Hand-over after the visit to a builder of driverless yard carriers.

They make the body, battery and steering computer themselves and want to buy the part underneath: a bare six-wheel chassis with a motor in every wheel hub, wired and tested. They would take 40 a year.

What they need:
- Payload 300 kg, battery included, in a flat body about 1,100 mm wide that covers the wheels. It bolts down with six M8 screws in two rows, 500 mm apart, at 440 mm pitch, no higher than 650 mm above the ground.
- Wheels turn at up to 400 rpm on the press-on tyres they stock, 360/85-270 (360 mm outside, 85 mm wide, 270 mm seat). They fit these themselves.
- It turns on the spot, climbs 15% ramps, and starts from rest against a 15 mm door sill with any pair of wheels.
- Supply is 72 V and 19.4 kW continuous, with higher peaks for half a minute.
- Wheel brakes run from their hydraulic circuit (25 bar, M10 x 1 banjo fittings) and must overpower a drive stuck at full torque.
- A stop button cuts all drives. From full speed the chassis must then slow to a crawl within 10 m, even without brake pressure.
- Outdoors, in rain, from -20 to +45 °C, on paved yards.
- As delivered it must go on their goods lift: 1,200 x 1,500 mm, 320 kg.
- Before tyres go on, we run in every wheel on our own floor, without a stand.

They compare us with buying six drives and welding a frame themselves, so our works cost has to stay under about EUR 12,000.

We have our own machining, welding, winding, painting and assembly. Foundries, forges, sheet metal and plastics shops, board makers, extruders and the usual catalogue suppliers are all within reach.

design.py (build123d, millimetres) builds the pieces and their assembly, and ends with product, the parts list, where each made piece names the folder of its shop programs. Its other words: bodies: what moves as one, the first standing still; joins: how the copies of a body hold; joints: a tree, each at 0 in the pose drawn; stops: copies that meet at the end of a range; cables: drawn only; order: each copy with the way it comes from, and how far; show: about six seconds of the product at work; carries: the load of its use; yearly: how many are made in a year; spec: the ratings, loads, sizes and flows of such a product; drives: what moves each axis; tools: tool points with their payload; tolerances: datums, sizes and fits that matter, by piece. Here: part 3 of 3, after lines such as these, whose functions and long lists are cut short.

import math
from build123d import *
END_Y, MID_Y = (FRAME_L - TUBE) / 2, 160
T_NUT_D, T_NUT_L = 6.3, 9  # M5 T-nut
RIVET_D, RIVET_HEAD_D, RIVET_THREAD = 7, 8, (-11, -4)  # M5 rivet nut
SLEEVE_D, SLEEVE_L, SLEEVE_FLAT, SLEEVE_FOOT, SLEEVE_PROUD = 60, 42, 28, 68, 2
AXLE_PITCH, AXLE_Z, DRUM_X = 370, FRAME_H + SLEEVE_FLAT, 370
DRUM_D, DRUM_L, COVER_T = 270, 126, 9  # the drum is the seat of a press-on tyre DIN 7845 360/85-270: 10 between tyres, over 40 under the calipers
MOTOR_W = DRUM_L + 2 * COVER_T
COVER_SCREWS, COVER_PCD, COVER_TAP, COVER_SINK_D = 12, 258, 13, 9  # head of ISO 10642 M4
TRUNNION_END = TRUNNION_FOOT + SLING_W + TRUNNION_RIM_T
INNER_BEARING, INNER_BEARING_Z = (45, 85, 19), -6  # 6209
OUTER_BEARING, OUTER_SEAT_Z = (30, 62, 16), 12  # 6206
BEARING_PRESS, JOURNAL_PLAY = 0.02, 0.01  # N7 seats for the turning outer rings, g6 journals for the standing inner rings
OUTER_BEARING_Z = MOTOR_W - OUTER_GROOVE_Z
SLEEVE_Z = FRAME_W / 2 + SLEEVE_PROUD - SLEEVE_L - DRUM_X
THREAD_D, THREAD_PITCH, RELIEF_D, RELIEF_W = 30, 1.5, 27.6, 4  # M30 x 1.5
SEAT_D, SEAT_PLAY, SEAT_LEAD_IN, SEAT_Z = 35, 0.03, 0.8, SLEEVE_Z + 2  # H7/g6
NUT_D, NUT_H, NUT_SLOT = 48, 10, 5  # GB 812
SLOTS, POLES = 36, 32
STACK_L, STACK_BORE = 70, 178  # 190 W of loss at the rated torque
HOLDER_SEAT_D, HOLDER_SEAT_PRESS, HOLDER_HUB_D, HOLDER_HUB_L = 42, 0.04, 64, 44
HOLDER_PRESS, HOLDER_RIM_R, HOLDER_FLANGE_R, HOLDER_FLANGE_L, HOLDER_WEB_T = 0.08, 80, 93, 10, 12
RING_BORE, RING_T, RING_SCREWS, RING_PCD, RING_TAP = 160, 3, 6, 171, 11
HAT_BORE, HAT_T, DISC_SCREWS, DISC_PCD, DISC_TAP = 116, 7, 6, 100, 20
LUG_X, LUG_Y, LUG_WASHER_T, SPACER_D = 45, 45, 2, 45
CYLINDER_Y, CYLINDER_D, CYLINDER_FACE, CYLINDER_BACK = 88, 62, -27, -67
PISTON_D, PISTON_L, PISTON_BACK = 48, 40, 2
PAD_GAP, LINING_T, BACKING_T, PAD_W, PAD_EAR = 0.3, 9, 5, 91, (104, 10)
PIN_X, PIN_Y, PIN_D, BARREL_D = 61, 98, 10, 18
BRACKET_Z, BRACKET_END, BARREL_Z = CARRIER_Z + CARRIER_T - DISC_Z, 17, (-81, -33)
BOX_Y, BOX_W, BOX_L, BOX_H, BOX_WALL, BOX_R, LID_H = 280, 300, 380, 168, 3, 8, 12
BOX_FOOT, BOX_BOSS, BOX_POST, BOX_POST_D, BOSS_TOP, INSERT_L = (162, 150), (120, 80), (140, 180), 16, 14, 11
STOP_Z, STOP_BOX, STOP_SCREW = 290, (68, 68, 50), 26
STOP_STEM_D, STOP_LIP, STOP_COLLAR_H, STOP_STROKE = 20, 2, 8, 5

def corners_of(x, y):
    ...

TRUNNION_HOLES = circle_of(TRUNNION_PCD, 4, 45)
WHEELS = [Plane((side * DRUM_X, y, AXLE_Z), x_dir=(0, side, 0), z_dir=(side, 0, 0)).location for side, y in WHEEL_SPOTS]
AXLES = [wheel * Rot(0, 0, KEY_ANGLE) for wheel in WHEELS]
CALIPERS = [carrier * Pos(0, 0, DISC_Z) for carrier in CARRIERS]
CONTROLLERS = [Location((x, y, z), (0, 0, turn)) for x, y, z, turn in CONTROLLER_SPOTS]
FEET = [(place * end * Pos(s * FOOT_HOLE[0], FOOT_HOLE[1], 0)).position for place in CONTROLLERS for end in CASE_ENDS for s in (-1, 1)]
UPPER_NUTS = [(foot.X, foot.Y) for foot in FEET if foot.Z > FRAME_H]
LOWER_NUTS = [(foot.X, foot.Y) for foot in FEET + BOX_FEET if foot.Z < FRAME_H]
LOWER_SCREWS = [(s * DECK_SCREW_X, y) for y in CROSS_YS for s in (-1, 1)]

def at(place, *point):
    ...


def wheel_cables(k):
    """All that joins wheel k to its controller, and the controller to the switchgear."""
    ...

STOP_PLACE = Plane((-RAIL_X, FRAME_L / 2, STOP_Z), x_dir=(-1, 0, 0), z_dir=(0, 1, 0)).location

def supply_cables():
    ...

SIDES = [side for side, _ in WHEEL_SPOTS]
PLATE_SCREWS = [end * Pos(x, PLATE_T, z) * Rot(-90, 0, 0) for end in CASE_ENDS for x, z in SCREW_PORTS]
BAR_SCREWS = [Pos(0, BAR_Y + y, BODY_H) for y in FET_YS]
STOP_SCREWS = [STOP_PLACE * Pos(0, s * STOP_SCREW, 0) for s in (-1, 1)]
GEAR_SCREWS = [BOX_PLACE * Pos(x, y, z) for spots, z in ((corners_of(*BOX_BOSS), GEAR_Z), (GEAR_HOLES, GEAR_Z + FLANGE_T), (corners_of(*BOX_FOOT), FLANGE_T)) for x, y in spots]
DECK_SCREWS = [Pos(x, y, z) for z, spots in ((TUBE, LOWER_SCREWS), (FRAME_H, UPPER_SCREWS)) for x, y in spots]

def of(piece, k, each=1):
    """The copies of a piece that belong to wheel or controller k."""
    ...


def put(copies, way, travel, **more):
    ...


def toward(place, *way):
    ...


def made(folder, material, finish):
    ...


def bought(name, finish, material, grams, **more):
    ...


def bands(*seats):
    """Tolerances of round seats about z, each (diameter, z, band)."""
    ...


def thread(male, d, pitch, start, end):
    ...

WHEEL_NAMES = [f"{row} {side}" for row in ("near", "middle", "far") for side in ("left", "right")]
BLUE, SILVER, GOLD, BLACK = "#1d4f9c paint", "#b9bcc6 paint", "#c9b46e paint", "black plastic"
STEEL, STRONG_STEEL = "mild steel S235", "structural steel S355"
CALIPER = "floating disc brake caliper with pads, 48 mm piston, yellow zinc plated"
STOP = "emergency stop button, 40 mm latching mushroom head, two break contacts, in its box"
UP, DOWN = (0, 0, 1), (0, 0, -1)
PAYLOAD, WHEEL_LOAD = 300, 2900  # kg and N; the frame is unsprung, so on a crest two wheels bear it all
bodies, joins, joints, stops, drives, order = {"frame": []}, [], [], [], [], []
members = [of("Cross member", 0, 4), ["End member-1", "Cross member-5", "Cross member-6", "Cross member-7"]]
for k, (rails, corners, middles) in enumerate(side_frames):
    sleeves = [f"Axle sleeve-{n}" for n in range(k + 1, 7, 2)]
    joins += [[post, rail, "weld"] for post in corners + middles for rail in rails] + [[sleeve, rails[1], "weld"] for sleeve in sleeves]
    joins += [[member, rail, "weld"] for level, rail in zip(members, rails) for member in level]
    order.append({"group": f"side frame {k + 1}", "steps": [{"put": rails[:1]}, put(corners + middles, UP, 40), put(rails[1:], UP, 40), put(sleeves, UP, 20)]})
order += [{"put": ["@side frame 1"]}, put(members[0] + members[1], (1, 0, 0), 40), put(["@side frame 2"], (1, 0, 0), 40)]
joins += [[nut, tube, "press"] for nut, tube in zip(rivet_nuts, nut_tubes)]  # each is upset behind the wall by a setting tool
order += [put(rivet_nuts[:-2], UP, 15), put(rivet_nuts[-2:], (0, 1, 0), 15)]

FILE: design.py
for k, name in enumerate(WHEEL_NAMES):
    one = lambda piece: of(piece, k)[0]
    out, keyed, radial = toward(WHEELS[k], 0, 0, 1), toward(AXLES[k], 0, 1, 0), toward(CALIPERS[k], 0, 1, 0)
    body = f"{'Left' if SIDES[k] < 0 else 'Right'} caliper body-{k // 2 + 1}"
    (inner_pad, outer_pad), keys, screws = of("Brake pad", k, 2), of("Key", k, 2), of("Cover screw, thread lock", k, 2 * COVER_SCREWS)
    magnets, o_rings = of("Magnet", k, POLES), [one("Inner cover O-ring"), one("Outer cover O-ring")]
    bodies[f"{name} drum"] = [one(p) for p in ("Drum", "Inner cover", "Outer cover", "Brake disc", "Inner bearing outer ring", "Outer bearing outer ring", "Bore circlip", "Outer circlip", "Lip seal")] + \
        magnets + o_rings + screws + of("Disc screw, thread lock", k, DISC_SCREWS)
    bodies[f"{name} caliper"] = [body, outer_pad, one("Lock bush"), one("Bleed screw")]
    bodies[f"{name} piston"] = [one("Brake piston"), inner_pad]
    # the seal is drawn as fitted, and the outer rings also get retaining compound, for warm covers
    joins += [[one(a), one(b), how] for a, b, how in (
        ("Stator stack", "Stator holder", "press"), ("Stator holder", "Axle", "press"), ("Stator winding", "Stator stack", "tie"), ("Cable bung", "Axle", "press"), ("Carrier plate", "Carrier hub", "weld"),
        ("Lip seal", "Inner cover", "press"), ("Inner bearing outer ring", "Inner cover", "press"), ("Outer bearing outer ring", "Outer cover", "press"))]
    joins += [[magnet, one("Drum"), "glue"] for magnet in magnets]
    joins += [[one("Winding thermistor"), one("Hall board"), "solder"], [one("Bar thermistor"), one("Controller board"), "solder"]]  # each bead is bedded in thermal compound
    joins += [[sensor, one(other), how] for sensor in of("Hall sensor", k, 3) for other, how in (("Stator stack", "glue"), ("Hall board", "solder"))]
    # the slides' ranges are those with new pads; wear adds 7 mm to the caliper's and 14 to the piston's
    joints += [
        {"name": f"{name} wheel", "type": "hinge", "on": "frame", "moves": f"{name} drum", "at": list(at(WHEELS[k], 0, 0, MOTOR_W / 2)), "axis": [1, 0, 0]},
        {"name": f"{name} caliper slide", "type": "slide", "on": "frame", "moves": f"{name} caliper", "at": list(at(CALIPERS[k], -SIDES[k] * PIN_X, PIN_Y, -50)), "axis": list(out),
         "range": [-PAD_GAP, PAD_GAP + PISTON_BACK], "after": {f"{name} brake": -PISTON_BACK}},
        {"name": f"{name} brake", "type": "slide", "on": f"{name} caliper", "moves": f"{name} piston", "at": list(at(CALIPERS[k], 0, CYLINDER_Y, -40)), "axis": list(out),
         "range": [-PISTON_BACK, 2 * PAD_GAP], "after": {f"{name} caliper slide": -PAD_GAP}}]
    stops += [{"joint": f"{name} {joint}", "at": value, "between": pair} for joint, value, pair in (
        ("caliper slide", -PAD_GAP, [outer_pad, one("Brake disc")]), ("caliper slide", PAD_GAP + PISTON_BACK, [inner_pad, one("Brake disc")]),
        ("brake", -PISTON_BACK, [one("Brake piston"), body]), ("brake", 2 * PAD_GAP, [inner_pad, one("Brake disc")]))]
    drives.append({"joint": f"{name} wheel", "by": [one("Stator stack"), one("Drum")], "rated": 80, "peak": 240, "speed": 2400})
    caliper = [one(p) for p in ("Caliper bracket", "Guide pin", "Pin boot", "Lock bolt")] + bodies[f"{name} caliper"] + bodies[f"{name} piston"]
    order += [
        {"group": f"stator {k + 1}", "steps": [
            {"put": [one("Stator holder")]}, put([one("Stack key")], toward(AXLES[k], -1, 0, 0), 15), put([one("Stator stack")], out, 60),
            put([one("Stack ring")], out, 20), put(of("Ring screw, thread lock", k, RING_SCREWS), out, 20),
            put(of("End insulator", k, 2)[:1], -out, 20), put(of("End insulator", k, 2)[1:], out, 20),
            {"put": [one("Stator winding")], "in_place": "wound"}, put(of("Hall sensor", k, 3) + [one("Winding thermistor")], -out, 20),
            put([one("Hall board")], -out, 20), put(of("Hall board screw, thread lock", k, 2), -out, 20)]},
        {"group": f"inner end {k + 1}", "steps": [
            {"put": [one("Inner cover")]}, put([one("Inner bearing inner ring"), one("Inner bearing outer ring")], out, 40), put([one("Bore circlip")], out, 20), put(o_rings[:1], out, 20)]},
        {"group": f"outer end {k + 1}", "steps": [
            {"put": [one("Outer cover")]}, put([one("Outer bearing inner ring"), one("Outer bearing outer ring")], -out, 30), put([one("Outer circlip")], -out, 20),
            put(o_rings[1:], -out, 30)]},
        {"group": f"rotor {k + 1}", "steps": [{"put": [one("Drum")]}, put(magnets[0::2], out, 110), put(magnets[1::2], out, 110)]},  # north poles, then south
        {"group": f"carrier {k + 1}", "steps": [{"put": [one("Carrier hub")]}, put([one("Carrier plate")], -out, 20)]},
        # The rotor goes on, and comes off, in a press that holds the axle by its seat and the drum by its twelve tapped holes: the magnets pull sideways with up to 3 kN.
        {"group": f"wheel unit {k + 1}", "steps": [
            {"put": [one("Axle")]}, put([one("Holder key")], keyed, 20), put([f"@stator {k + 1}"], out, 110), put([one("Holder circlip")], out, 50), put([one("Cable bung")], -out, 30),
            put([f"@inner end {k + 1}"], -out, 180), put([one("Axle circlip")], -out, 160), put([one("Lip seal")], -out, 150),
            put([f"@rotor {k + 1}"], out, 140), put(screws[:COVER_SCREWS], -out, 30), put([f"@outer end {k + 1}"], out, 30), put(screws[COVER_SCREWS:], out, 30),
            put([one("Brake disc")], -out, 150), put(of("Disc screw, thread lock", k, DISC_SCREWS), -out, 60), put(keys[1:], keyed, 12), put([f"@carrier {k + 1}"], -out, 120),
            put([one("Axle spacer")], -out, 80), put(keys[:1], keyed, 12), put(caliper, radial, 100), put(of("Caliper washer", k, 2), -out, 10), put(of("Caliper bolt, thread lock", k, 2), -out, 30)]},
        # 300 N m on the nut gives 55 kN, which keeps spacer and sleeve shut at the wheel's load; the washer's outer tab is then bent over
        put([f"@wheel unit {k + 1}"], out, 80), put([one("Axle washer")], -out, 30), put([one("Axle nut")], -out, 30), put([one("Set screw, thread lock")], UP, 15)]

    along, across = toward(CONTROLLERS[k], 0, 1, 0), toward(CONTROLLERS[k], 1, 0, 0)
    fets, fet_screws, sheets, gaskets, plate_screws = of("MOSFET", k, 12), of("MOSFET screw, thread lock", k, 12), of("Insulating sheet", k, 2), of("End gasket", k, 2), of("Plate screw", k, 8)
    washers = of("Sealing washer", k, len(PLATE_SCREWS + BAR_SCREWS))
    joins += [[fet, one("Controller board"), "solder"] for fet in fets] + [[one("Lead grommet"), one("Lead plate"), "snap"]]
    order += [
        {"group": f"power stage {k + 1}", "steps": [
            {"put": [one("Heat bar")]}, put(sheets[:1], -across, 10), put(fets[:6], -across, 10), put(fet_screws[:6], -across, 20),
            put(sheets[1:], across, 10), put(fets[6:], across, 10), put(fet_screws[6:], across, 20), put([one("Bar thermistor")], DOWN, 10), put([one("Controller board")], DOWN, 10)]},
        {"group": f"lead end {k + 1}", "steps": [{"put": [one("Lead plate")]}, put([one("Lead grommet")], along, 10)]},
        {"group": f"controller {k + 1}", "steps": [
            {"put": [one("Controller case")]}, put([f"@power stage {k + 1}"], along, 370), put(washers[8:], UP, 10), put(of("Bar screw, thread lock", k, 6), UP, 20),
            put(gaskets[:1], along, 10), put([f"@lead end {k + 1}"], along, 10), put(washers[:4], along, 10), put(plate_screws[:4], along, 20),
            put(gaskets[1:], -along, 10), put([one("End plate")], -along, 10), put(washers[4:8], -along, 10), put(plate_screws[4:], -along, 20)]}]

bodies["stop button"] = ["Stop button-1"]
joints.append({"name": "stop button", "type": "slide", "on": "frame", "moves": "stop button", "at": list(at(STOP_PLACE, 0, 0, STOP_BOX[2])), "axis": [0, -1, 0],
               "range": [0, STOP_STROKE], "holds_by": ["Stop button-1", "Stop box-1"]})
stops += [{"joint": "stop button", "at": value, "between": ["Stop button-1", "Stop box-1"]} for value in (0, STOP_STROKE)]

t_nuts, foot_screws, gear_screws = of("T-nut", 0, len(LOWER_NUTS + UPPER_NUTS)), of("Foot screw, thread lock", 0, len(FEET)), of("Switchgear screw, locking patch", 0, len(GEAR_SCREWS + STOP_SCREWS))
deck_screws, lower = of("Deck screw, thread lock", 0, len(DECK_SCREWS)), len(LOWER_NUTS)
joins += [[nut, "Lower deck-1" if n < lower else "Upper deck-1", "press"] for n, nut in enumerate(t_nuts)]
joins.append(["Upper deck-1", "End member-1", "glue"])  # a bead of polyurethane sealant
order += [
    {"group": "lower deck", "steps": [{"put": ["Lower deck-1"]}, put(t_nuts[:lower], DOWN, 15)]},
    {"put": ["@lower deck"], "path": [[0, 0, 10], [0, -1100, 0]]}, put(deck_screws[:len(LOWER_SCREWS)], UP, 30),
    put(["@controller 1"], UP, 30), put(["@controller 2"], UP, 30), put(foot_screws[:8], UP, 20),
    {"group": "switch box", "steps": [
        {"put": ["Switch box-1"]}, put(["Gear plate-1"], UP, BOX_H), put(gear_screws[:4], UP, 20), put(["Battery socket-1"], (0, 1, 0), 100),
        put(["Main fuse-1", "Control fuse-1", "Contactor-1", "Stop relay-1", "Fuse block-1", "Return bar-1", "Command block-1"], UP, BOX_H), put(gear_screws[4:-6], UP, 50),
        put(["Switch box lid-1"], UP, 20), put(of("Lid screw, locking patch", 0, 4), UP, 30)]},
    {"put": ["@switch box"], "path": [[0, 0, 10], [0, 460, 0]]}, put(gear_screws[-6:-2], UP, 20),
    put(["Stop box-1", "Stop button-1"], (0, 1, 0), 20), put(gear_screws[-2:], (0, 1, 0), 70),
    {"group": "upper deck", "steps": [{"put": ["Upper deck-1"]}, put(t_nuts[lower:], DOWN, 15)]},
    put(["@upper deck"], UP, 60), put(deck_screws[len(LOWER_SCREWS):], UP, 30),
    *[put([f"@controller {n}"], UP, 80) for n in range(3, 7)], put(foot_screws[8:], UP, 70),
    put(of("Phase connector", 0, 18) + of("Hall plug", 0, 6), (0, 1, 0), 10)]

for k, name in enumerate(WHEEL_NAMES[2:4]):  # the trunnions go on after the running-in, and come off before the buyer's body goes on
    pins, pin_screws, out = of("Trunnion", k), of("Trunnion screw, locking patch", k, len(TRUNNION_HOLES)), toward(WHEELS[k + 2], 0, 0, 1)
    bodies[f"{name} drum"] += pins + pin_screws
    order += [put(pins, out, 60), put(pin_screws, out, 40)]


def drive(left, right, seconds):
    """Both sides at these angles."""
    return {"move": {f"{name} wheel": left if side < 0 else right for name, side in zip(WHEEL_NAMES, SIDES)}, "seconds": seconds}


def brake(gap, seconds):
    return {"move": {f"{name} {joint}": f * gap for name in WHEEL_NAMES for joint, f in (("caliper slide", -1), ("brake", 2))}, "seconds": seconds}


product = {
    "name": "Six-wheel hub motor chassis",
    "yearly": 40,
    "pieces": {
        "Side rail": made("side_rail", STEEL, BLUE), "Axle rail": made("axle_rail", STRONG_STEEL, BLUE),
        "Corner post": made("corner_post", STEEL, BLUE), "Button post": made("button_post", STEEL, BLUE),
        "Middle post": made("middle_post", STEEL, BLUE), "Cross member": made("cross_member", STEEL, BLUE), "End member": made("end_member", STEEL, BLUE),
        "Axle sleeve": made("axle_sleeve", STRONG_STEEL, BLUE), "Gear plate": made("gear_plate", STEEL, "zinc steel"),
        "Lower deck": made("lower_deck", "plywood", "beech"), "Upper deck": made("upper_deck", "plywood", "beech"),
        "Axle": made("axle", "alloy steel 42CrMo4", "steel"), "Stator holder": made("stator_holder", "aluminium A356", "aluminium"),
        "Stack ring": made("stack_ring", "aluminium 5052-H32", "aluminium"), "Hall board": made("hall_board", "FR4", "green plastic"),
        "End insulator": made("end_insulator", "PET", "#9db56a plastic"),  # aramid-faced polyester laminate NMN, class F
        "Drum": made("drum", STEEL, SILVER), "Inner cover": made("inner_cover", "aluminium A356", SILVER), "Outer cover": made("outer_cover", "aluminium A356", SILVER),
        "Brake disc": made("brake_disc", "cast iron", "steel"), "Carrier hub": made("carrier_hub", STRONG_STEEL, "black paint"), "Carrier plate": made("carrier_plate", STEEL, "black paint"),
        "Axle spacer": made("axle_spacer", "steel C45", "zinc steel"), "Trunnion": made("trunnion", STRONG_STEEL, "zinc steel"),
        "Controller case": made("controller_case", "aluminium 6063-T6", "aluminium"), "End plate": made("end_plate", "aluminium 5052-H32", "aluminium"),
        "Lead plate": made("lead_plate", "aluminium 5052-H32", "aluminium"),
        "End gasket": made("end_gasket", "foam", "grey rubber"),  # closed-cell EPDM sponge
        "Heat bar": made("heat_bar", "aluminium 6061-T6", "aluminium"),
        "Insulating sheet": made("insulating_sheet", "silicone", "grey rubber"),  # boron nitride filled silicone on glass cloth, 3.5 W/mK
        "Controller board": made("controller_board", "FR4", "green plastic"),
        "Stator stack": bought("stator lamination stack 240.4 x 178 x 70, bore JS7, 36 slots, keyway 6, M400-50A, slots insulated", "dark steel", "electrical steel M400-50A", 7280),
        "Stator winding": bought("enamelled copper wire, class H, 36 coils in star, 72 V 3 kW", "copper", "copper", 2560),
        "Magnet": bought("neodymium arc magnet N38SH, R124 x 3 x 70, 11.2 degrees", "chrome", "neodymium", 37),
        "Hall sensor": bought("Hall latch SS41F, TO-92S, rotor position encoder", BLACK, "epoxy", 0.1),
        "Winding thermistor": bought("NTC bead thermistor 10k, 200 C", BLACK, "epoxy", 0.1), "Bar thermistor": bought("NTC bead thermistor 10k, 200 C", BLACK, "epoxy", 0.1),
        "Inner bearing inner ring": bought("ball bearing 6209-2RS C3 45 x 85 x 19", "steel", "bearing steel 100Cr6", 140),
        "Inner bearing outer ring": bought("ball bearing 6209-2RS C3 45 x 85 x 19", "steel", "bearing steel 100Cr6", 280),
        "Outer bearing inner ring": bought("ball bearing 6206-2RS C3 30 x 62 x 16", "steel", "bearing steel 100Cr6", 65),
        "Outer bearing outer ring": bought("ball bearing 6206-2RS C3 30 x 62 x 16", "steel", "bearing steel 100Cr6", 135),
        "Axle circlip": bought("circlip DIN 471 45 x 1.75", "blackened steel", "spring steel", 7.5, flexible=True),
        "Holder circlip": bought("circlip DIN 471 42 x 1.75", "blackened steel", "spring steel", 7, flexible=True),
        "Bore circlip": bought("circlip DIN 472 85 x 3", "blackened steel", "spring steel", 25, flexible=True),
        "Outer circlip": bought("circlip DIN 472 62 x 2", "blackened steel", "spring steel", 11, flexible=True),
        "Lip seal": bought("shaft seal DIN 3760 45 x 62 x 8", "black rubber", "rubber NBR", 25),
        "Inner cover O-ring": bought("O-ring 235 x 2", "black rubber", "rubber NBR", 3), "Outer cover O-ring": bought("O-ring 240 x 2", "black rubber", "rubber NBR", 3),
        "Cable bung": bought("four-hole cable sealing insert 19.2 x 15, for three leads of 5.5 and one of 4.5", "black rubber", "rubber EPDM", 3),
        "Key": bought("parallel key DIN 6885 B 10 x 8 x 28", "steel", "steel C45", 18),
        "Holder key": bought("parallel key DIN 6885 B 12 x 8 x 40", "steel", "steel C45", 30),
        "Stack key": bought("parallel key DIN 6885 A 6 x 6 x 40", "steel", "steel C45", 11),
        "Axle washer": bought("tab washer GB 858, size 30", "blackened steel", "steel", 6),
        "Axle nut": bought("slotted round nut GB 812 M30 x 1.5", "blackened steel", "steel", 80, threads=[thread(False, THREAD_D, THREAD_PITCH, (0, 0, 0), (0, 0, NUT_H))]),
        "Caliper bracket": bought(CALIPER, GOLD, "ductile iron", 650, threads=[thread(False, 10, 1.5, (s * LUG_X, LUG_Y, BRACKET_Z), (s * LUG_X, LUG_Y, BRACKET_Z + 13)) for s in (-1, 1)]),
        "Left caliper body": bought(CALIPER, GOLD, "ductile iron", 1300), "Right caliper body": bought(CALIPER, GOLD, "ductile iron", 1300),
        "Brake pad": bought(CALIPER, "black paint", "steel", 190), "Brake piston": bought(CALIPER, "chrome", "steel", 220),
        "Guide pin": bought(CALIPER, "steel", "steel", 33), "Lock bolt": bought(CALIPER, "zinc steel", "steel", 37), "Bleed screw": bought(CALIPER, "blackened steel", "steel", 8),
        "Pin boot": bought(CALIPER, "black rubber", "rubber EPDM", 3), "Lock bush": bought(CALIPER, "black rubber", "rubber EPDM", 6),
        "MOSFET": bought("MOSFET IRF150P220 150 V 203 A 2.7 mOhm, TO-247", BLACK, "epoxy", 6),
        "Sealing washer": bought("bonded sealing washer 4.1 x 7.2 x 1", "zinc steel", "steel", 0.2),
        "Lead grommet": bought("seven-hole lead grommet 84 x 14", "black rubber", "rubber EPDM", 9),
        "Phase connector": bought("bullet connector pair 8 mm 200 A in its sleeve", "white plastic", "PA6", 18),
        "Hall plug": bought("keyed six-way plug and socket, 2.8 mm", "white plastic", "PA6", 8),
        "Switch box": bought("enclosure IP66 380 x 300 x 180 with feet, inserts and twenty cable glands", "grey plastic", "PC", 1900, threads=[
            thread(False, d, pitch, (*spot, z), (*spot, z - INSERT_L)) for spots, z, d, pitch in ((BOX_BOSS, BOSS_TOP, 5, 0.8), (BOX_POST, BOX_H, 4, 0.7)) for spot in corners_of(*spots)]),
        "Switch box lid": bought("lid 380 x 300 of the IP66 enclosure, with its seal", "grey plastic", "PC", 480),
        "Battery socket": bought("two-pole battery connector 350 A", "grey plastic", "PC", 300),
        "Main fuse": bought("covered fuse holder with a class T fuse 350 A 160 V DC", BLACK, "PA6-GF30 V0", 550),
        "Control fuse": bought("covered fuse holder with a fuse 3 A 125 V DC", BLACK, "PA6-GF30 V0", 25),
        "Contactor": bought("DC contactor 500 A, coil 72 V, with a precharge relay and its 10 ohm resistor, under a terminal cover", BLACK, "PA6-GF30 V0", 520),
        "Stop relay": bought("two-channel stop relay 72 V with a monitored start input, a 3 s delayed output and a gold-plated dry contact that follows it", "grey plastic", "PA6 V0", 180),
        "Fuse block": bought("covered fuse block with six fuses 70 A 125 V DC", BLACK, "PA6-GF30 V0", 450),
        "Return bar": bought("covered bus bar 400 A, eight ways", BLACK, "PA6-GF30 V0", 350),
        "Command block": bought("covered terminal block for the command leads and the brake release", "grey plastic", "PA6 V0", 90),
        "Stop box": bought(STOP, "yellow plastic", "ABS", 120), "Stop button": bought(STOP, "red plastic", "ABS", 30),
        "T-nut": bought("pronged T-nut M5 x 9", "zinc steel", "steel", 3, threads=[thread(False, 5, 0.8, (0, 0, -1.2), (0, 0, T_NUT_L))]),
        "Rivet nut": bought("knurled rivet nut M5, small countersunk head", "zinc steel", "steel", 1.5, threads=[thread(False, 5, 0.8, *[(0, 0, z) for z in RIVET_THREAD])]),
        "Trunnion screw, locking patch": {"bought": "ISO10642 M5x25"},
        "Deck screw, thread lock": {"bought": "ISO10642 M5x25"}, "Cover screw, thread lock": {"bought": "ISO10642 M4x20", "finish": "zinc steel"},
        "Disc screw, thread lock": {"bought": "ISO4762 M8x25"}, "Set screw, thread lock": {"bought": "ISO4026 M8x12"},
        "Caliper washer": {"bought": "ISO7089 M10"}, "Caliper bolt, thread lock": {"bought": "ISO4017 M10x25"},  # class 10.9
        "Hall board screw, thread lock": {"bought": "ISO7045 M3x8"}, "Ring screw, thread lock": {"bought": "ISO7045 M3x12"},
        "MOSFET screw, thread lock": {"bought": "ISO7045 M3x12"}, "Bar screw, thread lock": {"bought": "ISO7045 M4x12"}, "Plate screw": {"bought": "TAPPING 3.5x13"},
        "Foot screw, thread lock": {"bought": "ISO7045 M5x12"}, "Switchgear screw, locking patch": {"bought": "ISO7045 M5x12"}, "Lid screw, locking patch": {"bought": "ISO7045 M4x20"},
    },
    "bodies": bodies, "joins": joins, "joints": joints, "stops": stops, "drives": drives,

    # Rails: 72 V (84 V charged) from the battery socket, 270 A rated and 390 A for half a minute (within the short-time ratings of socket and fuse), by 95 mm2 cables
    # through the 350 A fuse and the contactor to six 70 A branch fuses, and back by the return bar. Both poles are insulated from the frame. The 3 A control fuse feeds the stop relay.
    # On each controller board: 12 V 1 A for the gate drivers (LM5164) and 5 V 0.5 A for the MCU and the Hall sensors (78M05).
    # Each motor: its own twelve-MOSFET bridge, which draws 45 A rated and 65 A at most. At 1.46 N m/A its three 10 mm2 phase wires (yellow, green, blue)
    # carry 55 A rated and 165 A for half a minute, through the axle's bore. Stalled at 165 A a MOSFET loses 45 W and stands 36 K above the bar.
    # Each motor's Hall sensors and winding thermistor: the controller's Hall socket, by the six-core lead beside the phase wires. The current is cut back from 130 C in the winding or 90 C in the bar.
    # Throttle, reverse, brake switch and enable: each controller's command socket, by a purple lead with a fused ground from the command block, where the buyer's command unit connects.
    # Enable loop: 5 V through 1k from pin 1 of each command socket, joined at the command block, over the stop relay's dry contact and back to pin 6 of each socket.
    # Start: a pulse from the command unit makes the stop relay close the precharge relay (10 ohm, 59 mF) and, 3 s later, the contactor, the enable loop and the brake release.
    # Stop button: both contacts go to the stop relay, by the grey lead. It opens contactor and precharge relay, which cuts all six drives until the next start. With its enable
    # line low, each controller holds all six low-side MOSFETs on, and the shorted windings, whose inductance limits the current, brake its wheel to a crawl.
    # With the battery cut off the short is not chopped: it is lifted only for single pulses, when the capacitors that feed the controller fall under 55 V.
    # Brakes: hydraulic service brakes, 240 N m at 19 bar, with a banjo port on each caliper. They hold nothing without pressure. The parking brake is still missing: springs must set it
    # mechanically whenever the command block's brake release (72 V 2 A, off on any stop) goes off. The far calipers are bled before they are bolted on, with their nipples upright.
    "cables": [c for k in range(6) for c in wheel_cables(k)] + supply_cables(),
    "tolerances": {
        "Axle": bands((INNER_BEARING[0] - JOURNAL_PLAY, 0, "js6"), (OUTER_BEARING[0] - JOURNAL_PLAY, OUTER_BEARING_Z + 5, "js6"), (HOLDER_SEAT_D + HOLDER_SEAT_PRESS, MOTOR_W / 2, "js6"),
                      (SEAT_D - SEAT_PLAY, SLEEVE_Z + SLEEVE_L / 2, "js6")),
        "Stator holder": bands((HOLDER_SEAT_D, 0, "JS7"), (STACK_BORE + HOLDER_PRESS, 0, "js7")),
        "Inner cover": bands((INNER_BEARING[1] - BEARING_PRESS, 0, "JS7")), "Outer cover": bands((OUTER_BEARING[1] - BEARING_PRESS, OUTER_SEAT_Z + 5, "JS7"))},
    "order": order,
    # It lies on its side rails, with the drums clear of the floor. Tyres, body, battery, command unit and brake hoses are the buyer's.
    "show": [drive(-720, -720, 2), brake(PAD_GAP, 0.3), brake(0, 0.3), drive(-1080, -360, 1.6), drive(0, 0, 2)],
    # In use it is the other way up: body, battery and load bear on the back of the frame, toward +z, and the ground bears on the drums, toward -z.
    "tools": [{"on": "Cross member-2", "at": [0, -MID_Y, 0], "payload_kg": PAYLOAD}],
    "carries": [{"on": members[0], "newtons": 10 * PAYLOAD, "way": list(UP)}],
    "spec": {"grams": 240000, "volts": 72, "watts": 19400, "use": "vehicle, outdoor", "celsius": [-20, 45], "rpm": 400,
             "size": [2 * (DRUM_X + MOTOR_W + TRUNNION_END), None, None],
             "loads": [{"on": f"Drum-{k + 1}", "newtons": WHEEL_LOAD, "way": list(DOWN), "at": list(at(WHEELS[k], 0, DRUM_D / 2, MOTOR_W / 2))} for k in (0, 2, 3, 5)]},
}
